Subject: Small rotary actuator for our pick-and-place machines

Hello,

We build pick-and-place machines and need a pneumatic rotary actuator for the turning axis, about 3,000 a year. It drives one shaft both ways between two end stops. Our setters must be able to choose any swing from 0 to 240°, moving each end on its own with ordinary hand tools, air off, without taking the unit off the machine.

At 0.5 MPa we need 1.5 N·m at the shaft after friction. Supply runs from 0.15 to 1.0 MPa, filtered but without oil, at 5 to 60 °C, with some oil mist around the machine. Light tools turn 90° in 0.04 s. The heaviest load is a balanced 3 kg steel roller, 60 mm in diameter, at 0.3 s per 90°. Our flow controls keep the energy reaching a stop to 0.02 J. The shaft also sees 30 N across it and 25 N along it, at the middle of its flat.

It must fit our present plates: a 16 mm h9 pilot, 5 mm high, and three M5 threads, 10 mm deep, on a 43 mm circle. The shaft is 8 mm g6, stands 22 mm out of the mounting face and has a flat 12 mm long and 1 mm deep. Both air ports are M5 and on the same side. At the rear, a switch unit needs three M5 threads on a 43 mm circle and an M4 thread in the turning part.

Behind the mounting face we have 55 mm in diameter and 75 mm in depth, without air fittings. Mass should stay under 400 g.

The maker is a small turning and milling shop. It buys in castings, forgings and mouldings, so every outside tool must earn its cost, and it assembles at one bench with a hand press. We aim at a works cost of €60.

Regards

## Design

## What the air and the stops ask for

I allow 0.15 N·m for greased seals, an estimate, so the air must make 1.65 N·m at 0.5 MPa. At 1.0 MPa it makes twice that, and every piece in the load path must carry it. The other hard case is arrival at a stop: 0.02 J while the air still pushes. I take that blow as 520 N at 14 mm radius, an estimate to be tested. The payload's 30 N and 25 N are small beside these.

## One vane in a round chamber

A rack and pinion is the usual rival. On an 8 mm shaft the pinion needs a pitch radius of about 6 mm, so 240° takes 6 × 4.19 = 25 mm of stroke. The toothed length and the free stroke then fill 50 mm across the shaft before piston heads and covers, and we have 55 mm. Two opposed vanes would balance the side load, but cannot swing even 180°. One vane it is.

The chamber is 34 mm in bore and 27 mm long, with an 11.5 mm hub. Its torque is 27 × (34² − 11.5²) / 8, less 66 N·mm for the rounded corners: 3.39 N·m per MPa, or 1.69 N·m at 0.5 MPa. A 35 × 25 mm chamber gives much the same, but pushes the joint's O-ring groove into the screw holes.

## A body split across the bore

The two halves meet 23.5 mm from the rear face, in the straight part of the bore, so both 3 mm end corners stay whole for the seals. The price is a joint that the vane's lips cross, so the bore's edges are eased by only 0.05 mm. The halves close metal to metal inside a 36 × 1 mm O-ring. Three M4 screws at 1.8 N·m give about 2.25 kN each, against 1.0 × π/4 × 38.1² = 1.14 kN of air.

Both halves are turned from 6061-T6 bar and anodised. Cast halves would still need every bore, seat and face machined, so their tools would save little.

## Sealing vane, partition and shaft

Oil mist and 60 °C suit nitrile. It is moulded over a forged C45 shaft and its 4 mm steel vane, with two lips 0.25 mm oversize. A separate vane would need a fastening and a seal at its root.

The fixed partition is injection-moulded PBT-GF30 with an endless nitrile frame in its groove. At 1.0 MPa the air pushes it with 27 × 11.25 = 304 N. Two dowels in each end wall take this, one at each end for either direction. The inner swing is 272°, and the vane stays 6° or more from the partition at the nominal stop positions.

At each end of the chamber a turned carrier holds a 9.5 × 1.5 mm O-ring on the shaft, and a stainless back-up ring lies behind it.

## Side load decides the bearings

A single vane is not balanced. At worst the air pushes the rotor sideways with 1.0 × 27 × (34 + 11.5) / 2 = 614 N, about 307 N on each bearing. The payload adds only 30 × 57.7 / 38.4 = 45 N in front and 15 N behind.

I use two 688ZZ ball bearings, 8 × 16 × 5 mm, rated 710 N static. The blow acts 6.9 mm outside the rear one and puts 520 × 45.3 / 38.4 = 613 N on it. I set the lever 82° ahead of the vane, so that the two pushes partly oppose at one end of the swing and stand about square at the other. My estimate for the worst sum is still 700 N at 1.0 MPa with the exhaust side empty. A bearing 7 mm wide would take 2 mm from the lever's hub or add 2 mm of length. I drew the short build and carry this as a weak spot, to be mended as the check below says.

## Setting any angle from behind

Stops inside the chamber would need sealed adjusters, so the stops go outside, on the rear shaft end, clear of the payload. A lever turns inside a ring. Two steel blocks lie under the ring's floor, each held by one M5 screw through a curved slot.

Toothed blocks would hold without friction, but only in steps, and the brief wants any angle. The faces are therefore smooth. A screw at 3.5 N·m gives about 3.5 kN, and two rubbing faces hold 2 × 0.15 × 3,500 = 1,050 N dry, or 700 N at a friction of 0.10 when oily.

Each screw travels 132°. Together the blocks give anything from 0 to 240°, with a few degrees over.

The lever is clamped on the shaft's flat by a steel segment and two M2.5 screws at 1.4 kN each. A set screw would press on one spot. The segment bears over the whole width, so the torque must lift it about the flat's edge: 2 × 1,400 × 2.65 mm = 7.4 N·m. The blow asks 520 × 14 mm = 7.3 N·m, so friction is the only real reserve.

A nitrile band on the lever's arm meets the blocks. The lever ends in a 10 mm hexagon boss with the M4 thread for the switch unit.

## Tools that earn their cost

The ring has two curved slots, three notches and six hollows. Milling these 3,000 times costs more than a die, so it is die cast in A380 and only its turned faces, tabs and holes are machined. Casting asks for 2° of draft, which narrows the slots from 5.5 to 5.2 mm through the floor.

Lever and segment are investment cast in C45, then machined where they fit. The blocks have one constant section and are sintered, 6,000 a year. The small plates under the screw heads are laser cut and need no tool. Bearings, dowels, O-rings, and body and lever screws are bought.

## Fitting at one bench

Each half is open while its bearing, back-up ring, carrier and dowels go in, all from the chamber side. The partition is laid on the rotor's hub, and both slide into the front half through a tapered sleeve. The rear half follows with its three screws. Lever, bumper and segment go on the rear shaft end, and the preassembled ring goes over them.

There are no cables, only two hoses on M5 fittings 50° apart. To reset a stop, the setter turns the shaft by its load and slackens a block with a 4 mm key. Where the load is out of reach, he turns the shaft by the boss. It ends 2.2 mm below the ring's rim, where a flat spanner meets the rim, so it is a hexagon for an ordinary 10 mm socket. The plates under the screw heads leave 20 mm for the socket. The adjuster comes off with three screws while the chamber stays closed.

## Check against the brief

- **Torque:** 1.69 N·m less about 0.15 leaves 1.54 N·m. To be tested, because the friction is an estimate.
- **Supply:** at 0.15 MPa the air makes 0.51 N·m, enough to start unloaded; to be tested. At 1.0 MPa the vane stays under 40 MPa in bending, where C45 yields above 300.
- **Bearing at full pressure:** missed at one corner. At 1.0 MPa, with the full blow, no back pressure and the payload at its worst angle, the rear bearing sees about 715 N against 710 N. At 0.5 MPa the estimate is about 415 N. The rear bearing must give way to a larger one, rated clearly above 715 N. The next size is 19 mm across and does not pass the carrier's 18 mm seat from the chamber side. So the bearing, a wider carrier and their seats beside the partition's dowels have to be worked out, and the wider housing pushes the lever and the ring's floor back into the 10.5 mm of depth still free.
- **Swing:** met, 0 to 240°, each end on its own and from behind. A 4 mm key is enough where the load can be turned by hand; elsewhere a 10 mm socket turns the shaft by its boss. Two flats there would need a slotted socket, which is no ordinary tool. A switch unit that covers the recess has to come off first.
- **Speed:** 5.3 cm³ in 0.04 s through a 2 mm port is 42 m/s. To be tested.
- **Stop energy:** the roller brings ½ × 0.00135 × 5.24² = 0.0185 J at an even speed; arriving 4% faster it reaches 0.02 J, so the flow controls must hold it there. Bumper life, block grip and the lever's clamp, which has only 0.1 N·m over the blow before friction, are to be tested. So thin a margin on an estimated blow asks for larger lever screws, still to be sized. The lever's arm bends at about 152 MPa, both ways in turn; its fatigue has to be calculated. In mid slot a block's inner land presses the ring's floor with an estimated 190 MPa, above A380's 160 MPa tensile yield, so this stays open: the lands under block and plate must grow, or the ring needs a stronger alloy.
- **Shaft loads:** 30 N across is met except in the corner above. 25 N along is met; it puts 0.6 MPa of shear on the rear bearing's lip, where 6061-T6 bears over 100.
- **Temperature and oil mist:** nitrile suits both; seal life on dry air is to be tested. At 60 °C the bearing seats lose about 7 µm of their nominal 10 µm press, so their tolerances need working out.
- **Interfaces:** met, with a 15.98 mm pilot 5 mm high, three M5 10 mm deep on 43 mm, the shaft g6 once plated, 22 mm out with a 12 × 1 mm flat, two M5 ports 50° apart and, behind, three M5 on 43 mm and an M4 in the boss.
- **Room:** met, 50 of 55 mm in diameter and 64.5 of 75 mm behind the mounting face.
- **Mass:** estimated at 350 g, to be weighed.
- **Bench assembly:** every press fit goes straight into an open half; force and time are to be tested.
- **€60:** not costed. The cast ring, sintered blocks, bar-turned halves and untooled plates serve it. Quotes must still show whether the tools for shaft, lever, segment, partition and rubber pieces earn their cost.

The model below still has the 688ZZ at the rear. It may not be released so: the bearing decides the rear half's seat, the shaft's forging and the ring's die.

design.py (build123d, millimetres) builds the pieces and their assembly, and ends with product, the parts list, where each made piece names the folder of its shop programs. Its other words: bodies: what moves as one, the first standing still; joins: how the copies of a body hold; joints: a tree, each at 0 in the pose drawn; after: joints that move first; holds_by: the pair that keeps a setting, or hand, or load; stops: copies that meet at the end of a range; order: each copy with the way it comes from, and how far; show: about six seconds of the product at work; stands: false if it is held, hung or bolted down; mounted: what a wall, door or bench holds; part_of: the larger machine; in_place: wound, tied or threaded where it sits; yearly: how many are made in a year; spec: the ratings, loads, sizes and flows of such a product; drives: what moves each axis; tools: tool points with their payload.

FILE: design.py
"""Single-vane pneumatic rotary actuator, size 30, 270 degree version, with its rear angle adjuster.

All pieces but screws, dowels and bumper have the shaft's line as their Z axis, with the output end toward +Z.
Stations along that line count from the body's rear face, and angles from the partition's centre plane.
"""

from math import cos, hypot, pi, radians, sin, sqrt, tan

from build123d import *


EDGE = 0.2  # broken edges
LEAD = 0.3  # lead-in chamfers
SQUEEZE = 0.25  # by which moulded seals are larger than their room
M2_5, M4, M5 = 2.5, 4, 5
PITCH = {M2_5: 0.45, M4: 0.7, M5: 0.8}
CLEARANCE_HOLE = {M2_5: 2.8, M4: 4.3, M5: 5.3}

# Body
BODY_D = 50
BODY_L = 40
SEAM_Z = 22
SEAM_GAP = 0.1  # stays open, so that the halves close metal to metal round the bore
SPIGOT_D, SPIGOT_L = 48.4, 1.5  # outside the O-ring, so that no air passes the vane through its play
SPIGOT_PLAY = 0.04
COLLAR_L = SPIGOT_L - SEAM_GAP
JOINT_Z = SEAM_Z + SPIGOT_L
FRONT_L = BODY_L - JOINT_Z
FRONT_CHAMFER = 0.8
PILOT_D = 15.98  # 16 h9
FRONT_PILOT_H = 5
REAR_BOSS_D, REAR_BOSS_H = 19, 5  # round the rear bearing, inside the ring
REAR_PAD_D, REAR_PAD_H = 30, 3  # backs the chamber's rear wall and its dowels
BOLT_R = 21.5  # bolt circle 43
BOLTS = 3
MOUNT_ANGLE = 0  # first of the M5 mounting threads, of the tabs and of the ring screws
MOUNT_DEPTH = 10
TIE_ANGLE = 60  # first of the body screws and of the rim's notches
TIE_DEPTH = 9
POCKET_W = 8.5
POCKET_DEPTH = 5.5
POCKET_R = 22  # to the centres of the round ends of pockets and tabs
JOINT_RING_D, JOINT_CORD = 36, 1  # O-ring 36 x 1
JOINT_GROOVE_R, JOINT_GROOVE_W, JOINT_GROOVE_DEPTH = 18.3, 1.5, 0.75
PORT_ANGLE = 25  # ports M5 x 0.8, to each side of the partition
PORT_Z = 11
PORT_FACE_D = 9
PORT_FACE_R = 24.5
PORT_CHAMFER = 0.3
PORT_DEPTH = 4.5
PORT_DRILLING = 2
DOWEL_D, DOWEL_L = 3, 6  # ISO 2338
DOWEL_PRESS_D, DOWEL_SLIP_D = 2.97, 3.03  # reamed
DOWEL_ANGLE = 90  # of the dowel that clocks the halves
REAM_ROOM = 0.7  # drilled past a dowel's end

# Vane chamber, shaft seals and bearings
BORE_D = 34
CHAMBER_L = 27
CHAMBER_Z = 4  # its rear wall
CHAMBER_MID = CHAMBER_Z + CHAMBER_L / 2
CORNER_R = 3
MOUTH_EASE = 0.05  # the bore's edges are eased by no more than the seals fill as they cross the joint
SHAFT_CORD = 1.5  # O-ring 9.5 x 1.5
CARRIER_D, CARRIER_L, CARRIER_PRESS = 18, 2.5, 0.04  # its seat is 18 H7
CARRIER_BORE = 9.8
GLAND_D, GLAND_L = 12.15, 1.7  # squeezes the O-ring by 12%
GLAND_MOUTH_D = 12.6  # wider than the free O-ring
BACKUP_D, BACKUP_BORE, BACKUP_T = 17.8, 9.7, 0.5
BEARING_D, BEARING_W = 16, 5  # ball bearing 688ZZ
BEARING_INNER_D, BEARING_SHIELD_D, BEARING_SHIELD_DEPTH = 10.6, 14, 0.3
BALL_D, BALL_CIRCLE_R, BALL_PLAY = 2.4, 6, 0.02
BEARING_GAP = 0.2  # to the back-up ring
BEARING_Z = CARRIER_L + BACKUP_T + BEARING_GAP  # from the chamber's end wall
SEAT_D = 15.99  # 16 M7: the air's side load turns with the vane, so the outer ring is the tight one
LIP_D = 13  # the lip that the outer ring stops on

# Vane shaft and its moulded seal
SHAFT_D = 8
SHAFT_G6 = 7.985  # 8 g6 once it is plated; it slides into the bearings
SHAFT_OUT = 22
SHAFT_REAR = 13
SHAFT_TIP = BODY_L + SHAFT_OUT - CHAMBER_MID
SHAFT_TAIL = SHAFT_REAR + CHAMBER_MID
SHAFT_CHAMFER = 0.5
FLAT_DEPTH, FLAT_L, REAR_FLAT_L = 1, 12, 8
FLAT_ANGLE = -8  # from the vane, so that the blocks' push offsets some of the air's on the rear bearing
FLAT_X = SHAFT_D / 2 - FLAT_DEPTH
CENTRE_HOLE_D = 2.5  # 60 degree centres for turning and grinding
LAND_D = 9.5  # under the O-rings and under the hub's rubber
LAND_Z = CHAMBER_L / 2 - 1  # where the ground lands begin
SHOULDER_D, RAMP_L = 8.9, 1  # a 17 degree lead-in that starts clear of the O-ring in its gland
END_PLAY = 0.1
SHOULDER = CHAMBER_L / 2 + BEARING_Z - END_PLAY / 2
CORE_T = 4  # steel of the vane
CORE_GAP = 1.8  # from the steel vane to the chamber's walls
CORE_EDGE_R, CORE_CORNER_R, CORE_ROOT_R, FORGE_DRAFT = 1.5, 2.5, 3, 7
HUB_D, VANE_T = 11.5, 6  # over the rubber
HUB_RELIEF = 0.2  # inside the bead on each end of the hub
VANE_GAP = 0.6  # beside the lips
VANE_LIP_Y, VANE_LIP_CREST, VANE_LIP_FOOT, VANE_LIP_SLOPE = 1.1, 0.3, 1.7, 60  # two V lips

# Partition and its seal
INNER_SWING = 272  # 270 +4/0
VANE_STOP = (360 - INNER_SWING) / 2
PARTITION_W = 12
PARTITION_PLAY = 0.1  # to each wall
PARTITION_HUB_GAP = 0.4
PARTITION_WEB, PARTITION_END, PARTITION_RIB, PARTITION_BAYS = 4, 3, 2, 3
MOULD_DRAFT, RIB_ROOT_R = 1, 0.5
PIN_X, PIN_Y, PIN_NOTCH_W = 11.8, 3.7, 3.3  # each end stands between two dowels
GROOVE_W, GROOVE_DEPTH = 2, 1.45  # its depth counts from the chamber's walls
FRAME_W, FRAME_EDGE_R = 1.5, 0.6

# Stopper ring
RING_L = 24.5
RING_BORE = 36
FLOOR_TOP, FLOOR_UNDER = 18, 13  # from the body
FLOOR_FILLET = 0.4
FLOOR_HOLE_D = 16.5
SLOT_R, SLOT_W, SLOT_ARC = 14, 5.6, 132  # cast openings are sized at their mouths
NOTCH_W, NOTCH_DEPTH = 9, 5.5
NOTCH_THREAD_DEPTH = 8  # M5, for the switch unit or for mounting
COUNTERBORE_D = 9.2
TAB_W, TAB_L = 8.2, 5.3
HOLLOW_W, HOLLOW_ARC, HOLLOW_DEPTH = 3.6, 22, 11  # cored between the screws
CAST_DRAFT, CAST_FILLET = 2, 0.8

# Stopper lever, its retainer and its bumper
LEVER_GAP = REAR_BOSS_H + 0.4  # from the body's rear face
LEVER_D, LEVER_L = 19, 7.2  # its hub
LEVER_BORE_D = 8.01  # 8 H7
LEVER_BORE_L = SHAFT_REAR - LEVER_GAP
LEVER_H = 16.9
BOSS_FLATS = 10  # a hexagon, for a 10 mm socket
BOSS_D = BOSS_FLATS / cos(radians(30))  # over its corners
BOSS_CHAMFER = 0.4
BOSS_SINK_D = 6  # mouth of the M4 thread for the switch unit's coupling
ARM_W, ARM_H, ARM_R = 3.6, 6, 16.7
ARM_Z = -3.2  # its middle, from the hub's face
BARB_H, BARB_L = 0.4, 0.8  # beyond the bumper, on both sides of the arm
ARM_ANGLE = FLAT_ANGLE + 90  # ahead of the vane
CLAMP_GAP = 0.2  # stays open, so that the retainer bears on the flat
CLAMP_L = 8.2
CLAMP_SCREW_Y, CLAMP_SEAT_X, CLAMP_SEAT_W = 6.3, -2.3, 5  # the screws' heads lie sunk in the hub's back
CAP_L, CAP_W = 17.6, 6.6  # lever retainer
BUMPER_R = 10.2  # its inner end, on the shoulder of the arm's root
BUMPER_T_IN, BUMPER_T_OUT = 1.5, 2.5  # the striking faces thicken with the radius, so that they are strained evenly
BUMPER_BAND = 1  # over the arm's edges
BUMPER_STRETCH = 0.2

# Stopper blocks and their retainers
BLOCK_R_IN, BLOCK_R_OUT, BLOCK_H = 10, 17.8, 8
BLOCK_CORNER = 0.6
STRIKE_ANGLE = 34  # between arm and block when they meet
PLATE_R_IN, PLATE_R_OUT, PLATE_T, PLATE_ARC = 10, 17.6, 1.5, 43  # block retainer, thick enough to bridge the slot under the head
PLATE_CORNER = 0.5

# Screws
SMALL_HEAD_D, SMALL_HEAD_H, SMALL_HEAD_KEY, SMALL_HEAD_SOCKET = 7, 4.5, 4, 2.8  # M5 with a reduced head
RING_SCREW_L, RING_SCREW_THREAD = 32, 16  # tightened to 2 N m
BLOCK_SCREW_L, BLOCK_SCREW_THREAD = 14, 12  # with a nylon locking patch, tightened to 3.5 N m
BODY_SCREW_L = 25  # tightened to 1.8 N m
LEVER_SCREW_L = 8  # A4-80, tightened to 0.7 N m

LEAN = -30  # of the partition's plane from the vertical
VANE_ANGLE = 273
BLOCK_ANGLES = (66, 118)
RATED_MPA, MOST_MPA = 0.5, 1.0
FASTEST_QUARTER_TURN, SLOWEST_QUARTER_TURN = 0.04, 0.3  # seconds
STOP_JOULES = 0.02  # the most kinetic energy that may reach a block
STOP_NEWTONS = 520  # its blow on the block, at the highest pressure


def polar(r, angle):
    return r * cos(radians(angle)), r * sin(radians(angle))


def drilled_depth(d, depth):
    """The tap drill's full diameter goes two pitches past the thread."""
    return depth + 2 * PITCH[d]


def point_length(d, angle=140):
    return d / 2 / tan(radians(angle / 2))


def half_section(points):
    """A sketch of (radius, z) corners, to be revolved about Z; a third number rounds that corner."""
    with BuildSketch(Plane.XZ) as section:
        with BuildLine():
            Polyline(*[p[:2] for p in points], close=True)
        make_face()
        for r, z, radius in (p for p in points if len(p) == 3):
            fillet(section.vertices().sort_by_distance((r, z, 0))[0], radius)
    return section.sketch


def tapped_hole(d, depth, mouth=EDGE):
    """The room of a blind thread from z = 0 down, with its chamfered mouth and the tap drill's end."""
    core, end = d - PITCH[d], drilled_depth(d, depth)
    sink = [(d / 2 + mouth, 0)] if mouth else []
    with BuildPart() as hole:
        revolve(half_section([(0, 0), *sink, (d / 2, -mouth), (d / 2, -depth), (core / 2, -depth), (core / 2, -end), (0, -end - point_length(core))]), Axis.Z)
    return hole.part


def dowel_hole(d):
    """The room of a reamed blind hole for half a dowel, from z = 0 down."""
    end = DOWEL_L / 2 + REAM_ROOM
    with BuildPart() as hole:
        revolve(half_section([(0, 0), (d / 2, 0), (d / 2, -end), (0, -end - point_length(d))]), Axis.Z)
    return hole.part


def chamber_profile(depth):
    """(radius, z) from the bore's mouth, across the end wall at z = 0, and down through the seats of carrier and bearing to the lip."""
    bore, seat, ledge, seat_end = BORE_D / 2, SEAT_D / 2, -CARRIER_L - BACKUP_T, -BEARING_Z - BEARING_W
    return [(bore + MOUTH_EASE, depth), (bore, depth - LEAD), (bore, 0, CORNER_R), (CARRIER_D / 2, 0), (CARRIER_D / 2, ledge),
            (seat + EDGE, ledge), (seat, ledge - LEAD), (seat, seat_end), (LIP_D / 2, seat_end)]


def half_chamber(depth):
    """The room in a body half, with the chamber above z = 0."""
    with BuildPart() as room:
        revolve(half_section([(0, depth), *chamber_profile(depth), (LIP_D / 2, -FRONT_L), (0, -FRONT_L)]), Axis.Z)
    return room.part


def swept_room(gap, inner_r=0):
    """The chamber about its middle, smaller by gap at the bore and at both end walls."""
    r, z, corner = BORE_D / 2 - gap, CHAMBER_L / 2 - gap, CORNER_R - gap
    with BuildPart() as room:
        revolve(half_section([(inner_r, -z), (r, -z, corner), (r, z, corner), (inner_r, z)]), Axis.Z)
    return room.part


def seal_line(gap, *hub_corner):
    """The chamber's section from hub to bore, smaller by gap all round; the corners at the hub are sharp unless a radius is given."""
    hub, r, z, corner = HUB_D / 2 + gap, BORE_D / 2 - gap, CHAMBER_L / 2 - gap, CORNER_R - gap
    return half_section([(hub, -z, *hub_corner), (r, -z, corner), (r, z, corner), (hub, z, *hub_corner)])


def rear_face_profile():
    """(radius, z) from the end of the bearing's boss, over the pad, to the body's rear edge."""
    boss, pad = REAR_BOSS_D / 2, REAR_PAD_D / 2
    return [(boss - LEAD, -REAR_BOSS_H), (boss, LEAD - REAR_BOSS_H), (boss, -REAR_PAD_H),
            (pad - LEAD, -REAR_PAD_H), (pad, LEAD - REAR_PAD_H), (pad, 0), (BODY_D / 2 - EDGE, 0)]


def make_rear_body():
    r, spigot = BODY_D / 2, (SPIGOT_D - SPIGOT_PLAY) / 2
    chamber, mount, port = half_chamber(JOINT_Z - CHAMBER_Z), tapped_hole(M5, MOUNT_DEPTH), tapped_hole(M5, PORT_DEPTH, PORT_CHAMFER)
    press_hole, slip_hole = dowel_hole(DOWEL_PRESS_D), dowel_hole(DOWEL_SLIP_D)
    with BuildPart() as body:
        revolve(half_section([
            (0, -REAR_BOSS_H), *rear_face_profile(), (r, EDGE), (r, SEAM_Z - EDGE), (r - EDGE, SEAM_Z),
            (spigot, SEAM_Z), (spigot, JOINT_Z - 2 * EDGE), (spigot - EDGE, JOINT_Z), (0, JOINT_Z)]), Axis.Z)
        with Locations((0, 0, CHAMBER_Z)):
            add(chamber, mode=Mode.SUBTRACT)
        # Six pockets in the rear edge: three for the ring's tabs, three for the heads of the body screws
        with BuildSketch():
            with PolarLocations(POCKET_R + POCKET_W / 2, 2 * BOLTS, MOUNT_ANGLE):
                SlotCenterToCenter(POCKET_W, POCKET_W)
        extrude(amount=POCKET_DEPTH, mode=Mode.SUBTRACT)
        with BuildSketch():
            with PolarLocations(BOLT_R, BOLTS, TIE_ANGLE):
                Circle(CLEARANCE_HOLE[M4] / 2)
        extrude(amount=JOINT_Z, mode=Mode.SUBTRACT)
        with Locations((0, 0, POCKET_DEPTH)):
            with PolarLocations(BOLT_R, BOLTS, MOUNT_ANGLE):
                add(mount, rotation=(180, 0, 0), mode=Mode.SUBTRACT)
        # Ports: spot face for the fitting's gasket, thread, and drilling into the chamber
        for angle in (PORT_ANGLE, -PORT_ANGLE):
            with Locations(Plane((*polar(PORT_FACE_R, angle), PORT_Z), x_dir=(0, 0, 1), z_dir=(*polar(1, angle), 0))):
                Cylinder(PORT_FACE_D / 2, 2 * (r - PORT_FACE_R), align=(Align.CENTER, Align.CENTER, Align.MIN), mode=Mode.SUBTRACT)
                add(port, mode=Mode.SUBTRACT)
                Cylinder(PORT_DRILLING / 2, r - BORE_D / 2, align=(Align.CENTER, Align.CENTER, Align.MAX), mode=Mode.SUBTRACT)
        with Locations((PIN_X, PIN_Y, CHAMBER_Z), (PIN_X, -PIN_Y, CHAMBER_Z)):
            add(press_hole, mode=Mode.SUBTRACT)
        with Locations((*polar(BOLT_R, DOWEL_ANGLE), JOINT_Z)):
            add(slip_hole, mode=Mode.SUBTRACT)
    return body.part


def make_front_body():
    """z = 0 is the face that meets the rear half."""
    r, pilot, top, wall = BODY_D / 2, PILOT_D / 2, FRONT_L + FRONT_PILOT_H, CHAMBER_Z + CHAMBER_L - JOINT_Z
    chamber, mount, tie, press_hole = half_chamber(wall), tapped_hole(M5, MOUNT_DEPTH, mouth=EDGE / 2), tapped_hole(M4, TIE_DEPTH, mouth=0), dowel_hole(DOWEL_PRESS_D)
    with BuildPart() as body:
        revolve(half_section([
            (0, 0), (SPIGOT_D / 2, 0), (SPIGOT_D / 2, LEAD - COLLAR_L), (SPIGOT_D / 2 + EDGE, -COLLAR_L),
            (r - EDGE, -COLLAR_L), (r, EDGE - COLLAR_L), (r, FRONT_L - FRONT_CHAMFER), (r - FRONT_CHAMFER, FRONT_L),
            (pilot, FRONT_L), (pilot, top - LEAD), (pilot - LEAD, top), (0, top)]), Axis.Z)
        # Groove of the O-ring between the halves
        with BuildSketch():
            Circle(JOINT_GROOVE_R + JOINT_GROOVE_W / 2)
            Circle(JOINT_GROOVE_R - JOINT_GROOVE_W / 2, mode=Mode.SUBTRACT)
        extrude(amount=JOINT_GROOVE_DEPTH, mode=Mode.SUBTRACT)
        with Locations((0, 0, wall)):
            add(chamber, rotation=(180, 0, 0), mode=Mode.SUBTRACT)
        with Locations((0, 0, FRONT_L)):
            with PolarLocations(BOLT_R, BOLTS, MOUNT_ANGLE):
                add(mount, mode=Mode.SUBTRACT)
        with PolarLocations(BOLT_R, BOLTS, TIE_ANGLE):
            add(tie, rotation=(180, 0, 0), mode=Mode.SUBTRACT)
        with Locations((PIN_X, PIN_Y, wall), (PIN_X, -PIN_Y, wall), (*polar(BOLT_R, DOWEL_ANGLE), 0)):
            add(press_hole, rotation=(180, 0, 0), mode=Mode.SUBTRACT)
    return body.part


def shaft_end(length):
    """(radius, z) along one end of the shaft, from the hub to the tip."""
    r, land = SHAFT_G6 / 2, LAND_D / 2
    return [(land, LAND_Z), (land, SHOULDER - RAMP_L), (SHOULDER_D / 2, SHOULDER), (r, SHOULDER), (r, length - SHAFT_CHAMFER), (r - SHAFT_CHAMFER, length)]


def forged_vane():
    """The steel vane along +X, drafted from the dies' parting at y = 0, with a radius at its root."""
    reach, half = BORE_D / 2 - CORE_GAP, CHAMBER_L / 2 - CORE_GAP
    root_y = CORE_T / 2 + CORE_ROOT_R
    root_x = sqrt((LAND_D / 2 + CORE_ROOT_R) ** 2 - root_y ** 2)
    outline = half_section([(0, -half), (reach, -half, CORE_CORNER_R), (reach, half, CORE_CORNER_R), (0, half)])
    with BuildPart() as root:
        with BuildSketch():
            Rectangle(root_x, LAND_D * root_y / hypot(root_x, root_y), align=(Align.MIN, Align.CENTER))
            with Locations((root_x, root_y), (root_x, -root_y)):
                Circle(CORE_ROOT_R, mode=Mode.SUBTRACT)
        extrude(amount=half, both=True)
        with BuildSketch(Plane.XZ):
            Rectangle(BORE_D, 2 * (half - CORE_EDGE_R))
        extrude(amount=LAND_D / 2, both=True, taper=2 * FORGE_DRAFT, mode=Mode.INTERSECT)
    with BuildPart() as vane:
        extrude(outline, amount=CORE_T / 2, both=True, taper=FORGE_DRAFT)
        fillet(vane.faces().filter_by(Plane.XZ).edges().filter_by(lambda edge: edge.center().X > 1), CORE_EDGE_R)
        add(root.part)
    return vane.part


def make_vane_shaft():
    """z = 0 is the middle of the chamber; the vane faces +X."""
    vane, centre = forged_vane(), point_length(CENTRE_HOLE_D, 60)
    front, rear = ([*shaft_end(end)[1:], (CENTRE_HOLE_D / 2, end), (0, end - centre)] for end in (SHAFT_TIP, SHAFT_TAIL))
    with BuildPart() as shaft:
        revolve(half_section([(r, -z) for r, z in reversed(rear)] + front), Axis.Z)
        add(vane)
        for z, length in ((SHAFT_TIP, FLAT_L), (-SHAFT_TAIL, REAR_FLAT_L)):
            with Locations(Rot(0, 0, FLAT_ANGLE) * Pos(FLAT_X, 0, z)):
                Box(2 * FLAT_DEPTH, SHAFT_D, 2 * length, align=(Align.MIN, Align.CENTER, Align.CENTER), mode=Mode.SUBTRACT)
    return shaft.part


def make_vane_seal():
    """Rubber bonded over hub and vane, drawn as moulded: its lips and the beads on the hub's ends are squeezed in the chamber."""
    steel, coat_room = make_vane_shaft(), swept_room(VANE_GAP)
    reach, half, corner = BORE_D / 2 + SQUEEZE, CHAMBER_L / 2 + SQUEEZE, CORNER_R + SQUEEZE
    crest = half_section([(0, -half), (reach, -half, corner), (reach, half, corner), (0, half)])
    bead = [(LAND_D / 2, CHAMBER_L / 2 - HUB_RELIEF), (HUB_D / 2 - VANE_LIP_CREST, half), (HUB_D / 2, half)]
    with BuildPart() as lip:
        extrude(crest, amount=VANE_LIP_CREST / 2, both=True)
        for side in lip.faces().filter_by(Plane.XZ):
            extrude(side, amount=(VANE_LIP_FOOT - VANE_LIP_CREST) / 2, taper=VANE_LIP_SLOPE)
    with BuildPart() as seal:
        Box(BORE_D, VANE_T, BODY_L, align=(Align.MIN, Align.CENTER, Align.CENTER))
        add(coat_room, mode=Mode.INTERSECT)
        with Locations((0, VANE_LIP_Y), (0, -VANE_LIP_Y)):
            add(lip.part)
        Cylinder(HUB_D / 2, BODY_L, mode=Mode.SUBTRACT)
        revolve(half_section(bead + [(r, -z) for r, z in reversed(bead)]), Axis.Z)
        add(steel, mode=Mode.SUBTRACT)
    return seal.part


def partition_blank():
    """The partition without its groove and notches: a web with ribs, whose slopes stop the vane."""
    hub, rim, half, side = HUB_D / 2 + PARTITION_HUB_GAP, BORE_D / 2, CHAMBER_L / 2 - PARTITION_PLAY, PARTITION_W / 2
    slope, offset = tan(radians(VANE_STOP)), VANE_T / 2 / cos(radians(VANE_STOP))
    flank = [(hub, hub * slope - offset), ((side + offset) / slope, side), (rim, side)]
    step = (2 * (half - PARTITION_END) + PARTITION_RIB) / PARTITION_BAYS
    room = swept_room(PARTITION_PLAY)
    with BuildPart() as bays:
        with BuildSketch(Plane.XZ.offset(PARTITION_WEB / 2)):
            with Locations(((hub + rim) / 2, 0)):
                with GridLocations(0, step, 1, PARTITION_BAYS):
                    Rectangle(rim, step - PARTITION_RIB)
        extrude(amount=side, taper=-MOULD_DRAFT)
        fillet(bays.edges().filter_by(Axis.X).group_by(Axis.Y)[-1], RIB_ROOT_R)
        mirror(about=Plane.XZ)
    with BuildPart() as blank:
        with BuildSketch():
            Polygon(*[(x, -y) for x, y in flank], *reversed(flank), align=None)
        extrude(amount=CHAMBER_L / 2, both=True)
        add(room, mode=Mode.INTERSECT)
        add(bays.part, mode=Mode.SUBTRACT)
    return blank.part


def make_partition():
    """z = 0 is the middle of the chamber. It is the same either way up."""
    blank, floor, half = partition_blank(), seal_line(GROOVE_DEPTH, FRAME_EDGE_R), CHAMBER_L / 2 - PARTITION_PLAY
    # Open notches with a lead-in: whichever side has the air, the resin is pressed against a dowel at each end
    with BuildPart() as notches:
        with BuildSketch():
            with Locations((PIN_X, PIN_Y + PIN_NOTCH_W / 2), (PIN_X, -PIN_Y - PIN_NOTCH_W / 2)):
                SlotCenterToCenter(PIN_NOTCH_W, PIN_NOTCH_W, rotation=90)
        extrude(amount=half - LEAD, both=True)
        for end in notches.faces().filter_by(Plane.XY):
            extrude(end, amount=2 * LEAD, taper=-45)
    with BuildPart() as partition:
        add(blank)
        Box(BODY_D, GROOVE_W, BODY_L, mode=Mode.SUBTRACT)
        extrude(floor, amount=GROOVE_W / 2, both=True)
        add(notches.part, mode=Mode.SUBTRACT)
    return partition.part


def make_partition_seal():
    """An endless frame, drawn as moulded: bore, end walls and hub squeeze it into the partition's groove."""
    outside, inside = seal_line(-SQUEEZE), seal_line(GROOVE_DEPTH, FRAME_EDGE_R)
    with BuildPart() as frame:
        extrude(outside, amount=FRAME_W / 2, both=True)
        extrude(inside, amount=FRAME_W / 2, both=True, mode=Mode.SUBTRACT)
        fillet(frame.edges().filter_by(Axis.Y, reverse=True), FRAME_EDGE_R)
    return frame.part


def carrier_profiles():
    """(radius, z) of the seal carrier's outside and inside, each from the back-up ring's side to the chamber's."""
    r, gland, floor = (CARRIER_D + CARRIER_PRESS) / 2, GLAND_D / 2, CARRIER_L - GLAND_L
    return ([(r - EDGE, CARRIER_L), (r, CARRIER_L - 2 * EDGE), (r, 0)],
            [(GLAND_MOUTH_D / 2, CARRIER_L), (gland, CARRIER_L - 2 * EDGE), (gland, floor), (CARRIER_BORE / 2, floor), (CARRIER_BORE / 2, 0)])


def make_seal_carrier():
    """It holds the shaft's O-ring and closes the end wall over the bearing. z = 0 lies flush with that wall; the air presses it onto its ledge."""
    outside, inside = carrier_profiles()
    with BuildPart() as carrier:
        revolve(half_section(outside + inside[::-1]), Axis.Z)
    return carrier.part


def make_backup_ring():
    with BuildPart() as ring:
        with BuildSketch():
            Circle(BACKUP_D / 2)
            Circle(BACKUP_BORE / 2, mode=Mode.SUBTRACT)
        extrude(amount=BACKUP_T)
    return ring.part


def curved_slot(plane, radius, width, arc):
    """A sketch of a slot with round ends, on a circle about the axis and centred on +X."""
    with BuildSketch(plane) as slot:
        with BuildLine(mode=Mode.PRIVATE):
            line = CenterArc((0, 0), radius, -arc / 2, arc)
        SlotArc(line, width)
    return slot.sketch


def ring_cores(past=1):
    """What the die forms in the stopper ring and no tool cuts: two slots, six hollows and three notches. Each runs past the finished faces."""
    with BuildPart() as slot:
        extrude(curved_slot(Plane.XY.offset(-FLOOR_TOP - past), SLOT_R, SLOT_W, SLOT_ARC), amount=FLOOR_TOP - FLOOR_UNDER + 2 * past, taper=CAST_DRAFT)
    with BuildPart() as hollow:
        extrude(curved_slot(-Plane.XY.offset(past), BOLT_R, HOLLOW_W, HOLLOW_ARC), amount=HOLLOW_DEPTH + past, taper=CAST_DRAFT)
        fillet(hollow.edges().group_by(Axis.Z)[0], CAST_FILLET)
    with BuildPart() as cores:
        with BuildSketch(Plane.XY.offset(-RING_L - past)):
            with PolarLocations(BOLT_R, BOLTS, TIE_ANGLE):
                Rectangle(BODY_D - RING_BORE, NOTCH_W)
        extrude(amount=NOTCH_DEPTH + past, taper=CAST_DRAFT)
        with PolarLocations(0, 2):
            add(slot.part)
        with PolarLocations(0, 2 * BOLTS, (MOUNT_ANGLE + TIE_ANGLE) / 2):
            add(hollow.part)
    return cores.part


def recess_profile():
    """(radius, z) from the ring's rim, across its floor and through the floor's hole."""
    bore, hole = RING_BORE / 2, FLOOR_HOLE_D / 2
    return [(bore + EDGE, -RING_L), (bore, EDGE - RING_L), (bore, -FLOOR_TOP, FLOOR_FILLET), (hole + LEAD, -FLOOR_TOP), (hole, LEAD - FLOOR_TOP), (hole, -FLOOR_UNDER - LEAD)]


def make_stopper_ring():
    """z = 0 is the face that meets the body."""
    r, bore, hole, seat = BODY_D / 2, RING_BORE / 2, FLOOR_HOLE_D / 2, NOTCH_DEPTH - RING_L
    cores, thread = ring_cores(), tapped_hole(M5, NOTCH_THREAD_DEPTH)
    # Three tabs centre and clock the ring in the body's pockets
    with BuildPart() as tabs:
        with BuildSketch():
            with PolarLocations(POCKET_R + TAB_W / 2, BOLTS, MOUNT_ANGLE):
                SlotCenterToCenter(TAB_W, TAB_W)
        extrude(amount=TAB_L)
        chamfer(tabs.edges().group_by(Axis.Z)[-1], LEAD)
        revolve(half_section([(bore, 0), (r, 0), (r, POCKET_DEPTH), (bore, POCKET_DEPTH)]), Axis.Z, mode=Mode.INTERSECT)
    with BuildPart() as ring:
        revolve(half_section([(r, 0), (r, EDGE - RING_L), (r - EDGE, -RING_L), *recess_profile(), (hole + LEAD, -FLOOR_UNDER), (bore, -FLOOR_UNDER), (bore, 0)]), Axis.Z)
        add(tabs.part)
        add(cores, mode=Mode.SUBTRACT)
        with Locations((0, 0, seat)):
            with PolarLocations(BOLT_R, BOLTS, MOUNT_ANGLE):
                Cylinder(COUNTERBORE_D / 2, NOTCH_DEPTH, align=(Align.CENTER, Align.CENTER, Align.MAX), mode=Mode.SUBTRACT)
                Hole(CLEARANCE_HOLE[M5] / 2)
            with PolarLocations(BOLT_R, BOLTS, TIE_ANGLE):
                add(thread, rotation=(180, 0, 0), mode=Mode.SUBTRACT)
    return ring.part


def lever_casting(stock=0):
    """Hub, arm along +Y and hexagon boss; stock lies on the two end faces."""
    with BuildPart() as casting:
        with BuildSketch(Plane.XY.offset(stock)) as arm:
            Circle(LEVER_D / 2)
            Rectangle(ARM_W, ARM_R, align=(Align.CENTER, Align.MIN))
            fillet(arm.vertices().filter_by(lambda v: 1 < v.Y < LEVER_D / 2), CAST_FILLET)
            with Locations((0, ARM_R)):
                Rectangle(ARM_W + 2 * BARB_H, BARB_L, align=(Align.CENTER, Align.MIN))
        extrude(amount=-LEVER_L - stock)
        with BuildSketch(Plane.XZ.offset(-BUMPER_R)):
            with Locations((0, ARM_Z)):
                Rectangle(LEVER_D, 2 * LEVER_L)
                Rectangle(LEVER_D, ARM_H, mode=Mode.SUBTRACT)
        extrude(amount=-ARM_R, mode=Mode.SUBTRACT)
        chamfer(casting.faces().sort_by(Axis.Y)[-1].edges(), BARB_H)
        with BuildSketch(Plane.XY.offset(-LEVER_L)):
            RegularPolygon(BOSS_FLATS / 2, 6, major_radius=False, rotation=30)
        extrude(amount=LEVER_L - LEVER_H - stock)
        shoulder = casting.faces().filter_by(Plane.XY).sort_by(Axis.Z)[1]
        fillet(shoulder.inner_wires()[0].edges(), CAST_FILLET)
    return casting.part


def clamp_screw_places():
    """Where the heads of the two lever screws bear."""
    return [Pos(CLAMP_SEAT_X, y, -LEVER_L / 2) * Rot(0, -90, 0) for y in (CLAMP_SCREW_Y, -CLAMP_SCREW_Y)]


def make_stopper_lever():
    """z = 0 is the hub's face toward the body; the shaft's end stops on the floor of the bore."""
    casting, bore, face = lever_casting(), LEVER_BORE_D / 2, FLAT_X - CLAMP_GAP
    with BuildPart() as lever:
        add(casting)
        # The hexagon's corners are turned off at its end, to lead the socket on
        revolve(half_section([
            (BOSS_D / 2 - BOSS_CHAMFER, -LEVER_H), (BOSS_D / 2 + EDGE, BOSS_CHAMFER + EDGE - LEVER_H),
            (BOSS_D / 2 + EDGE, -LEVER_H)]), Axis.Z, mode=Mode.SUBTRACT)
        revolve(half_section([
            (0, 0), (bore + LEAD, 0), (bore, -LEAD), (bore, -LEVER_BORE_L), (M4 / 2, -LEVER_BORE_L),
            (M4 / 2, (BOSS_SINK_D - M4) / 2 - LEVER_H), (BOSS_SINK_D / 2, -LEVER_H), (0, -LEVER_H)]), Axis.Z, mode=Mode.SUBTRACT)
        # The hub is cut away to lay the shaft's flat bare for the retainer
        with Locations((face, 0, 0)):
            Box(LEVER_D, LEVER_D, CLAMP_L, align=(Align.MIN, Align.CENTER, Align.MAX), mode=Mode.SUBTRACT)
        with BuildSketch(Plane.YZ.offset(CLAMP_SEAT_X)):
            with Locations((0, -LEVER_L / 2)):
                with GridLocations(2 * CLAMP_SCREW_Y + CLAMP_SEAT_W, 0, 2, 1):
                    SlotCenterToCenter(CLAMP_SEAT_W, CLAMP_SEAT_W)
        extrude(amount=-LEVER_D / 2, mode=Mode.SUBTRACT)
        with Locations(*clamp_screw_places()):
            Hole(CLEARANCE_HOLE[M2_5] / 2)
    return lever.part


def retainer_casting(stock=0):
    """The segment that makes the lever's hub round again; stock lies on its flat face."""
    with BuildPart() as casting:
        with BuildSketch(Plane.XY.offset((CAP_W - LEVER_L) / 2)):
            Circle(LEVER_D / 2)
            with Locations((FLAT_X - stock, 0)):
                Rectangle(LEVER_D, CAP_L, align=(Align.MIN, Align.CENTER), mode=Mode.INTERSECT)
        extrude(amount=-CAP_W)
    return casting.part


def make_lever_retainer():
    """It has the lever's origin. The two lever screws draw it onto the shaft's flat."""
    casting = retainer_casting()
    with BuildPart() as cap:
        add(casting)
        with Locations(*clamp_screw_places()):
            Hole(M2_5 / 2)
    return cap.part


def bumper_face():
    """(along the arm, across it) of the two ends of a striking face."""
    return [(BUMPER_R, ARM_W / 2 + BUMPER_T_IN), (ARM_R, ARM_W / 2 + BUMPER_T_OUT)]


def make_bumper():
    """A band that is stretched over the barbs onto the lever's arm, which runs along its Z."""
    with BuildPart() as band:
        for along, across in bumper_face():
            with BuildSketch(Plane.XY.offset(along - BUMPER_R)):
                RectangleRounded(2 * across, ARM_H + 2 * BUMPER_BAND, BUMPER_BAND)
        loft(ruled=True)
        with BuildSketch():
            Rectangle(ARM_W - BUMPER_STRETCH, ARM_H - BUMPER_STRETCH)
        extrude(amount=ARM_R - BUMPER_R, mode=Mode.SUBTRACT)
    return band.part


def make_stopper_block():
    """z = 0 bears on the ring's floor. Its back follows the ring's wall, and each flank lies flat on the bumper."""
    inner, outer = (Vector(*end) for end in bumper_face())
    flank = [(inner + (outer - inner) * share).rotate(Axis.Z, -STRIKE_ANGLE) for share in (-0.5, 2)]
    with BuildPart() as block:
        with BuildSketch() as plan:
            Circle(BLOCK_R_OUT)
            Circle(BLOCK_R_IN, mode=Mode.SUBTRACT)
            Polygon(*[(p.X, p.Y) for p in flank], *[(p.X, -p.Y) for p in reversed(flank)], align=None, mode=Mode.INTERSECT)
            fillet(plan.vertices().filter_by(lambda v: abs(v.Y) > 1), BLOCK_CORNER)
            with Locations((SLOT_R, 0)):
                Circle(M5 / 2, mode=Mode.SUBTRACT)
        extrude(amount=BLOCK_H)
    return block.part


def make_block_retainer():
    """A curved plate that bridges the slot under the screw's head."""
    with BuildPart() as plate:
        with BuildSketch() as plan:
            Circle(PLATE_R_OUT)
            Circle(PLATE_R_IN, mode=Mode.SUBTRACT)
            Polygon((0, 0), polar(BODY_D, -PLATE_ARC / 2), polar(BODY_D, PLATE_ARC / 2), align=None, mode=Mode.INTERSECT)
            fillet(plan.vertices().filter_by(lambda v: abs(v.Y) > 1), PLATE_CORNER)
            with Locations((SLOT_R, 0)):
                Circle(CLEARANCE_HOLE[M5] / 2, mode=Mode.SUBTRACT)
        extrude(amount=PLATE_T)
    return plate.part


def socket_mouth(key, top):
    """(radius, z) of the chamfer that leads the key into a hexagon socket."""
    corner = key / 2 / cos(radians(30)) + EDGE / 2
    return [(corner, top), (key / 2 - EDGE / 2, top - LEAD), (0, top - LEAD)]


def socket_screw(d, length, head, key, socket):
    """z = 0 is the face under the head; head lists its (radius, z) corners from there up."""
    top, tip = head[-1][1], PITCH[d] / 2
    with BuildPart() as screw:
        revolve(half_section([(0, -length), (d / 2 - tip, -length), (d / 2, tip - length), (d / 2, 0), *head, *socket_mouth(key, top)]), Axis.Z)
        with BuildSketch(Plane.XY.offset(top)):
            RegularPolygon(key / 2, 6, major_radius=False)
        extrude(amount=-socket, mode=Mode.SUBTRACT)
    return screw.part


def cap_head(d, height):
    return [(d / 2, 0), (d / 2, height - LEAD), (d / 2 - LEAD, height)]


def make_ring_screw():
    return socket_screw(M5, RING_SCREW_L, cap_head(SMALL_HEAD_D, SMALL_HEAD_H), SMALL_HEAD_KEY, SMALL_HEAD_SOCKET)


def make_block_screw():
    return socket_screw(M5, BLOCK_SCREW_L, cap_head(SMALL_HEAD_D, SMALL_HEAD_H), SMALL_HEAD_KEY, SMALL_HEAD_SOCKET)


def make_body_screw():
    """ISO 4762 M4."""
    return socket_screw(M4, BODY_SCREW_L, cap_head(d=7, height=4), key=3, socket=2.2)


def make_lever_screw():
    """ISO 4762 M2.5."""
    return socket_screw(M2_5, LEVER_SCREW_L, cap_head(d=4.5, height=2.5), key=2, socket=1.3)


def make_dowel():
    with BuildPart() as dowel:
        Cylinder(DOWEL_D / 2, DOWEL_L, align=(Align.CENTER, Align.CENTER, Align.MIN))
        chamfer(dowel.edges().filter_by(GeomType.CIRCLE), DOWEL_D / 10)
    return dowel.part


def make_bearing_inner_ring():
    with BuildPart() as ring:
        with BuildSketch():
            Circle(BEARING_INNER_D / 2)
            Circle(SHAFT_D / 2, mode=Mode.SUBTRACT)
        extrude(amount=BEARING_W)
        with Locations((0, 0, BEARING_W / 2)):
            Torus(BALL_CIRCLE_R, BALL_D / 2 + BALL_PLAY, mode=Mode.SUBTRACT)
    return ring.part


def make_bearing_outer_ring():
    with BuildPart() as ring:
        Cylinder(BEARING_D / 2, BEARING_W, align=(Align.CENTER, Align.CENTER, Align.MIN))
        chamfer(ring.edges().filter_by(GeomType.CIRCLE), EDGE)
        Hole(BEARING_SHIELD_D / 2)
        # Balls, cage and the two sunk shields as one ring
        with BuildSketch(Plane.XY.offset(BEARING_SHIELD_DEPTH)):
            Circle(BEARING_SHIELD_D / 2)
            Circle(BEARING_INNER_D / 2 + BALL_PLAY, mode=Mode.SUBTRACT)
        extrude(amount=BEARING_W - 2 * BEARING_SHIELD_DEPTH)
        with Locations((0, 0, BEARING_W / 2)):
            Torus(BALL_CIRCLE_R, BALL_D / 2)
    return ring.part


def o_ring(bore, cord):
    with BuildPart() as ring:
        Torus((bore + cord) / 2, cord / 2)
    return ring.part


def make_shaft_o_ring():
    return o_ring(LAND_D, SHAFT_CORD)


def make_body_o_ring():
    return o_ring(JOINT_RING_D, JOINT_CORD)


# The actuator lies on its side, with the output shaft toward +x.
BODY = Location(Plane((0, 0, BODY_D / 2), x_dir=(0, 0, 1), z_dir=(1, 0, 0))) * Rot(0, 0, LEAN)


def point(z, r=0, angle=0):
    return list((BODY * Pos(*polar(r, angle), z)).position)


def outward(angle):
    return list(Vector(point(0, 1, angle)) - Vector(point(0)))

if __name__ == "__main__":
    middle = BODY * Pos(0, 0, CHAMBER_MID)
    rotor = middle * Rot(0, 0, VANE_ANGLE)
    walls = [middle * Rot(turn, 0, 0) * Pos(0, 0, CHAMBER_L / 2) for turn in (0, 180)]
    lever = BODY * Pos(0, 0, -LEVER_GAP) * Rot(0, 0, VANE_ANGLE + FLAT_ANGLE)
    stops = [BODY * Rot(0, 0, angle) for angle in BLOCK_ANGLES]
    inner_ring, outer_ring, backup_ring, shaft_o_ring = make_bearing_inner_ring(), make_bearing_outer_ring(), make_backup_ring(), make_shaft_o_ring()
    carrier, block, block_retainer, dowel = make_seal_carrier(), make_stopper_block(), make_block_retainer(), make_dowel()
    body_screw, ring_screw, block_screw, lever_screw = make_body_screw(), make_ring_screw(), make_block_screw(), make_lever_screw()
    assembly = Compound(children=[
        BODY * Pos(0, 0, JOINT_Z) * make_front_body(),  # Front body-1
        BODY * make_rear_body(),  # Rear body-1
        BODY * Pos(0, 0, JOINT_Z + JOINT_GROOVE_DEPTH / 2) * make_body_o_ring(),  # Body O-ring-1
        *[BODY * place * Pos(0, 0, POCKET_DEPTH) * Rot(180, 0, 0) * body_screw for place in PolarLocations(BOLT_R, BOLTS, TIE_ANGLE)],  # Body screw
        *[wall * Pos(PIN_X, y, -DOWEL_L / 2) * dowel for wall in walls for y in (PIN_Y, -PIN_Y)],  # Dowel
        BODY * Pos(*polar(BOLT_R, DOWEL_ANGLE), JOINT_Z - DOWEL_L / 2) * dowel,  # Dowel-5
        *[wall * Pos(0, 0, BEARING_Z) * outer_ring for wall in walls],  # Bearing outer ring
        *[wall * Pos(0, 0, BEARING_Z) * inner_ring for wall in walls],  # Bearing inner ring
        *[wall * Pos(0, 0, CARRIER_L) * backup_ring for wall in walls],  # Backup ring
        *[wall * Pos(0, 0, CARRIER_L - SHAFT_CORD / 2) * shaft_o_ring for wall in walls],  # Shaft O-ring
        *[wall * carrier for wall in walls],  # Seal carrier
        middle * make_partition(),  # Partition-1
        middle * make_partition_seal(),  # Partition seal-1
        rotor * make_vane_shaft(),  # Vane shaft-1
        rotor * make_vane_seal(),  # Vane seal-1
        lever * make_stopper_lever(),  # Stopper lever-1
        lever * Pos(0, BUMPER_R, ARM_Z) * Rot(-90, 0, 0) * make_bumper(),  # Bumper-1
        lever * make_lever_retainer(),  # Lever retainer-1
        *[lever * place * lever_screw for place in clamp_screw_places()],  # Lever screw
        BODY * make_stopper_ring(),  # Stopper ring-1
        *[BODY * place * Pos(0, 0, NOTCH_DEPTH - RING_L) * Rot(180, 0, 0) * ring_screw for place in PolarLocations(BOLT_R, BOLTS, MOUNT_ANGLE)],  # Ring screw
        *[stop * Pos(0, 0, -FLOOR_UNDER) * block for stop in stops],  # Stopper block
        *[stop * Pos(0, 0, -FLOOR_TOP - PLATE_T) * block_retainer for stop in stops],  # Block retainer
        *[stop * Pos(SLOT_R, 0, -FLOOR_TOP - PLATE_T) * Rot(180, 0, 0) * block_screw for stop in stops],  # Block screw
    ])

# Torque in N m for each MPa: the vane's area times the radius of its centre, less the two rounded corners.
TORQUE_PER_MPA = (CHAMBER_L * (BORE_D ** 2 - HUB_D ** 2) / 8 - (2 - pi / 2) * CORNER_R ** 2 * BORE_D / 2) / 1000
# The lever runs from block B round to block A: 240 degrees as set.
SWING = [BLOCK_ANGLES[1] + STRIKE_ANGLE - VANE_ANGLE - ARM_ANGLE, BLOCK_ANGLES[0] + 360 - STRIKE_ANGLE - VANE_ANGLE - ARM_ANGLE]
SLIDES = [[centre + way * SLOT_ARC / 2 - angle for way in (-1, 1)] for centre, angle in zip((0, 180), BLOCK_ANGLES)]
TRIM = (SWING[1] - SWING[0] - 90) / 2  # each block moves in so far for a quarter turn
FRONT, REAR = [1, 0, 0], [-1, 0, 0]
OUTPUT = point(BODY_L + SHAFT_OUT - FLAT_L / 2)
BEARING = "ball bearing 688ZZ 8 x 16 x 5, shielded, clearance MC5, static rating 710 N"
# A single vane is not balanced: the air pushes the rotor sideways over the chord from the partition's seal to the vane's tip.
# At 1.0 MPa the front bearing carries 320 N; the rear one 420 N with the lever on a block, and 700 N in the hardest blow.
AIR_SIDE_LOAD = MOST_MPA * CHAMBER_L * (BORE_D + HUB_D) / 2


def thread(d, start, way, length, male=False):
    return {"male": male, "d": d, "pitch": PITCH[d], "from": list(start), "to": list(Vector(start) + Vector(way) * length)}


def bolt_threads(d, first, z, way, length):
    return [thread(d, (*polar(BOLT_R, first + k * 360 / BOLTS), z), (0, 0, way), length) for k in range(BOLTS)]


def copies(name, count):
    return [f"{name}-{k + 1}" for k in range(count)]


def most_inertia(seconds):
    """In kg m2, of all that turns, if it arrives at the speed of a quarter turn in that time."""
    return round(2 * STOP_JOULES / (pi / 2 / seconds) ** 2, 6)


def carrier_group(k):
    """The greased O-ring is laid in its gland in the open."""
    return {"group": f"carrier {k}", "steps": [{"put": [f"Seal carrier-{k}"]}, {"put": [f"Shaft O-ring-{k}"], "from": (FRONT, REAR)[k - 1], "travel": 10}]}


def half_steps(body, k, way):
    """Bearing, back-up ring, seal carrier and the partition's dowels go into a body half from its chamber side."""
    sets = ([f"Bearing outer ring-{k}", f"Bearing inner ring-{k}"], [f"Backup ring-{k}"], [f"@carrier {k}"], [f"Dowel-{2 * k - 1}", f"Dowel-{2 * k}"])
    return [carrier_group(k), {"put": [body]}, *({"put": names, "from": way, "travel": 35} for names in sets)]


product = {
    "name": "Single-vane pneumatic rotary actuator, size 30, with angle adjuster",
    "yearly": 3000,
    "pieces": {
        "Front body": {"folder": "front_body", "material": "aluminium 6061-T6", "finish": "bright anodised aluminium",
                       "threads": bolt_threads(M5, MOUNT_ANGLE, FRONT_L, -1, MOUNT_DEPTH) + bolt_threads(M4, TIE_ANGLE, 0, 1, TIE_DEPTH)},
        "Rear body": {"folder": "rear_body", "material": "aluminium 6061-T6", "finish": "bright anodised aluminium",
                      "threads": bolt_threads(M5, MOUNT_ANGLE, POCKET_DEPTH, 1, MOUNT_DEPTH)},
        "Vane shaft": {"folder": "vane_shaft", "material": "steel C45", "finish": "nickel"},
        "Vane seal": {"folder": "vane_seal", "material": "rubber NBR", "finish": "black rubber"},
        "Partition": {"folder": "partition", "material": "PBT-GF30", "finish": "ivory plastic"},
        "Partition seal": {"folder": "partition_seal", "material": "rubber NBR", "finish": "black rubber"},
        "Seal carrier": {"folder": "seal_carrier", "material": "aluminium 6061-T6", "finish": "bright anodised aluminium"},
        "Backup ring": {"folder": "backup_ring", "material": "stainless steel 304", "finish": "stainless steel"},
        "Stopper ring": {"folder": "stopper_ring", "material": "aluminium A380", "finish": "#8e8a8f matt nickel"},
        "Stopper lever": {"folder": "stopper_lever", "material": "steel C45", "finish": "nickel"},
        "Lever retainer": {"folder": "lever_retainer", "material": "steel C45", "finish": "zinc steel"},
        "Bumper": {"folder": "bumper", "material": "rubber NBR", "finish": "black rubber"},
        "Stopper block": {"folder": "stopper_block", "material": "sintered steel", "finish": "zinc steel",
                          "threads": [thread(M5, (SLOT_R, 0, 0), (0, 0, 1), BLOCK_H)]},
        "Block retainer": {"folder": "block_retainer", "material": "spring steel", "finish": "zinc steel"},
        "Ring screw": {"folder": "ring_screw", "material": "stainless steel 304", "finish": "stainless steel",
                       "threads": [thread(M5, (0, 0, -RING_SCREW_L), (0, 0, 1), RING_SCREW_THREAD, male=True)]},
        "Block screw": {"folder": "block_screw", "material": "stainless steel 304", "finish": "stainless steel",
                        "threads": [thread(M5, (0, 0, -BLOCK_SCREW_L), (0, 0, 1), BLOCK_SCREW_THREAD, male=True)]},
        "Body screw": {"bought": f"ISO4762 M4x{BODY_SCREW_L}", "finish": "stainless steel"},
        "Lever screw": {"bought": f"ISO4762 M2.5x{LEVER_SCREW_L}", "finish": "stainless steel"},
        "Dowel": {"bought": f"ISO2338 {DOWEL_D}x{DOWEL_L}"},
        "Shaft O-ring": {"bought": f"ORING {LAND_D}x{SHAFT_CORD}", "material": "rubber NBR"},
        "Body O-ring": {"bought": f"ORING {JOINT_RING_D}x{JOINT_CORD}", "material": "rubber NBR"},
        "Bearing outer ring": {"bought": BEARING, "material": "bearing steel 100Cr6", "finish": "steel", "grams": 2.7},
        "Bearing inner ring": {"bought": BEARING, "material": "bearing steel 100Cr6", "finish": "steel", "grams": 1.2},
    },
    "bodies": {
        "housing": ["Front body-1", "Rear body-1", "Stopper ring-1"],
        "rotor": ["Vane shaft-1", "Vane seal-1", "Stopper lever-1", "Bumper-1", "Lever retainer-1", *copies("Lever screw", 2), *copies("Bearing inner ring", 2)],
        "block A": ["Stopper block-1", "Block retainer-1", "Block screw-1"],
        "block B": ["Stopper block-2", "Block retainer-2", "Block screw-2"],
    },
    # Body screws, ring screws and lever screws go in with medium threadlocker, which is not listed as a join
    "joins": [
        ["Vane seal-1", "Vane shaft-1", "overmould"],
        ["Stopper lever-1", "Vane shaft-1", "clamp"],
        ["Bumper-1", "Stopper lever-1", "snap"],
        # Only the outer rings are tight; the lips and the shaft's shoulders carry the thrust.
        ["Bearing outer ring-1", "Front body-1", "press"],
        ["Bearing outer ring-2", "Rear body-1", "press"],
        # The carriers are pressed in with anaerobic sealant, which makes their rims airtight.
        ["Seal carrier-1", "Front body-1", "press"],
        ["Seal carrier-2", "Rear body-1", "press"],
        *([f"Dowel-{k}", "Front body-1", "press"] for k in (1, 2, 5)),
        *([f"Dowel-{k}", "Rear body-1", "press"] for k in (3, 4)),
    ],
    "joints": [
        {"name": "swing", "type": "hinge", "on": "housing", "moves": "rotor", "at": point(CHAMBER_MID), "axis": FRONT, "range": SWING},
        {"name": "stop A", "type": "hinge", "on": "housing", "moves": "block A", "at": point(-FLOOR_UNDER), "axis": FRONT, "range": SLIDES[0],
         "holds_by": ["Stopper block-1", "Stopper ring-1"], "after": {"swing": SWING[0]}},
        {"name": "stop B", "type": "hinge", "on": "housing", "moves": "block B", "at": point(-FLOOR_UNDER), "axis": FRONT, "range": SLIDES[1],
         "holds_by": ["Stopper block-2", "Stopper ring-1"]},
    ],
    "stops": [
        {"joint": "swing", "at": SWING[0], "between": ["Bumper-1", "Stopper block-2"]},
        {"joint": "swing", "at": SWING[1], "between": ["Bumper-1", "Stopper block-1"]},
        *({"joint": "stop A", "at": end, "between": ["Block screw-1", "Stopper ring-1"]} for end in SLIDES[0]),
        *({"joint": "stop B", "at": end, "between": ["Block screw-2", "Stopper ring-1"]} for end in SLIDES[1]),
    ],
    # Supply: air at 0.15 to 1.0 MPa, from the host machine's five-port valve and two meter-out flow controls to the two ports. It has no electric part.
    # The seals are greased for life, so the air needs no oil.
    # Both body halves and the partition are the motor's fixed part; rated (0.5 MPa) and peak (1.0 MPa) are before about 0.15 N m of greased seal friction
    "drives": [{"joint": "swing", "by": ["Rear body-1", "Vane shaft-1"], "rated": round(TORQUE_PER_MPA * RATED_MPA, 1),
                "peak": round(TORQUE_PER_MPA * MOST_MPA, 1), "speed": 90 / FASTEST_QUARTER_TURN, "brake": False}],
    # The payload is a load balanced about the lying shaft, 30 N across it; along the shaft 25 N is the limit
    # The flow controls hold it to 0.02 J at the blocks. The full 3 kg (a steel roller of 60 mm) takes the slowest stroke;
    # the top speed is for light tools only, such as a 100 g disc of 40 mm.
    "tools": [{"on": "Vane shaft-1", "at": OUTPUT, "payload_kg": 3, "most_joules": STOP_JOULES,
               "most_kg_m2": {"fastest": most_inertia(FASTEST_QUARTER_TURN), "slowest": most_inertia(SLOWEST_QUARTER_TURN)}}],
    "order": [
        *half_steps("Front body-1", 1, REAR),
        {"put": ["Dowel-5"], "from": REAR, "travel": 15},
        {"put": ["Body O-ring-1"], "from": REAR, "travel": 15},
        # The partition's seal is stretched over the ribs and springs into its groove
        {"group": "partition", "steps": [{"put": ["Partition-1"]}, {"put": ["Partition seal-1"], "from": outward(90), "travel": 15}]},
        # Bore, end walls, lips, hub, partition seal and lands get a film of lithium soap grease with PTFE, NLGI 2, 0.5 g in all.
        {"group": "vane", "steps": [
            {"put": ["Vane shaft-1"]},
            {"put": ["Vane seal-1"], "in_place": "poured"},
            # The partition is laid on the hub from the side, so that its seal is not dragged along it.
            {"put": ["@partition"], "from": outward(0), "travel": 20}]},
        # Both go in together, through a tapered fitting sleeve that closes the seals to the bore's size.
        {"put": ["@vane"], "from": REAR, "travel": 50},
        {"group": "rear half", "steps": half_steps("Rear body-1", 2, FRONT)},
        # The seals' round corners lead them into the rear half, which slides on by hand.
        {"put": ["@rear half"], "from": REAR, "travel": 45},
        {"put": copies("Body screw", BOLTS), "from": REAR, "travel": 35},
        {"group": "lever", "steps": [{"put": ["Stopper lever-1"]}, {"put": ["Bumper-1"], "from": outward(VANE_ANGLE + ARM_ANGLE), "travel": 15}]},
        {"put": ["@lever"], "from": REAR, "travel": 20},
        {"put": ["Lever retainer-1"], "from": outward(VANE_ANGLE + FLAT_ANGLE), "travel": 30},
        {"put": copies("Lever screw", 2), "from": outward(VANE_ANGLE + FLAT_ANGLE + 180), "travel": 30},
        # The ring's floor, the blocks and their retainers are degreased and clamp dry.
        {"group": "adjuster", "steps": [
            {"put": ["Stopper ring-1"]},
            {"put": copies("Stopper block", 2), "from": FRONT, "travel": 25},
            {"put": copies("Block retainer", 2), "from": REAR, "travel": 15},
            {"put": copies("Block screw", 2), "from": REAR, "travel": 25}]},
        {"put": ["@adjuster"], "from": REAR, "travel": 35},
        {"put": copies("Ring screw", BOLTS), "from": REAR, "travel": 45},
    ],
    "show": [
        {"move": {"swing": SWING[1]}, "seconds": 0.4},
        {"move": {"swing": SWING[0]}, "seconds": 0.8},
        {"move": {"swing": SWING[1]}, "seconds": 0.8},
        {"move": {"swing": SWING[0]}, "seconds": 0.8},
        {"move": {"stop A": -TRIM}, "seconds": 1},
        {"move": {"swing": SWING[1] - TRIM}, "seconds": 0.5},
        {"move": {"stop B": TRIM}, "seconds": 1},
        {"move": {"swing": SWING[0] + TRIM}, "seconds": 0.4},
        {"move": {"swing": SWING[1] - TRIM}, "seconds": 0.4},
    ],
    "stands": False,
    "mounted": ["Front body-1"],
    "part_of": "pick-and-place machine",
    "spec": {
        "size": [RING_L + BODY_L + SHAFT_OUT, BODY_D, BODY_D],
        "grams": 350,
        "mates": [["Front body-1", "PCD 43"], ["Front body-1", "M5"], ["Rear body-1", "M5"]],
        "loads": [
            {"in": "Rear body-1", "bar": 10 * MOST_MPA},
            {"in": "Front body-1", "bar": 10 * MOST_MPA},
            {"joint": "swing", "newton_metres": round(TORQUE_PER_MPA * MOST_MPA, 1)},
            {"on": "Vane shaft-1", "newtons": round(AIR_SIDE_LOAD), "way": outward(VANE_ANGLE + 90), "at": point(CHAMBER_MID)},
            {"on": "Stopper block-1", "newtons": STOP_NEWTONS, "way": outward(BLOCK_ANGLES[0] + 90), "at": point(ARM_Z - LEVER_GAP, SLOT_R, BLOCK_ANGLES[0])},
            {"on": "Vane shaft-1", "newtons": 30, "way": [0, 0, -1], "at": OUTPUT},
            {"on": "Vane shaft-1", "newtons": 25, "way": REAR, "at": OUTPUT},
        ],
        # At 0.5 MPa the shaft gives about 1.5 N m, after friction, over its whole swing.
        "work": [{"drive": "swing", "by": "fluid", "out": "swing", "travel": SWING[1] - SWING[0], "newtons": 1500, "rated": round(1000 * TORQUE_PER_MPA * RATED_MPA)}],
        # Each port is open to its side of the vane.
        "flows": [{"of": "air", "bar": 10 * MOST_MPA, "bore": PORT_DRILLING - EDGE, "in": point(PORT_Z, PORT_FACE_R - 1, way * PORT_ANGLE),
                   "out": point(CHAMBER_MID, (BORE_D + HUB_D) / 4, VANE_ANGLE - way * 30)} for way in (1, -1)],
    },
}
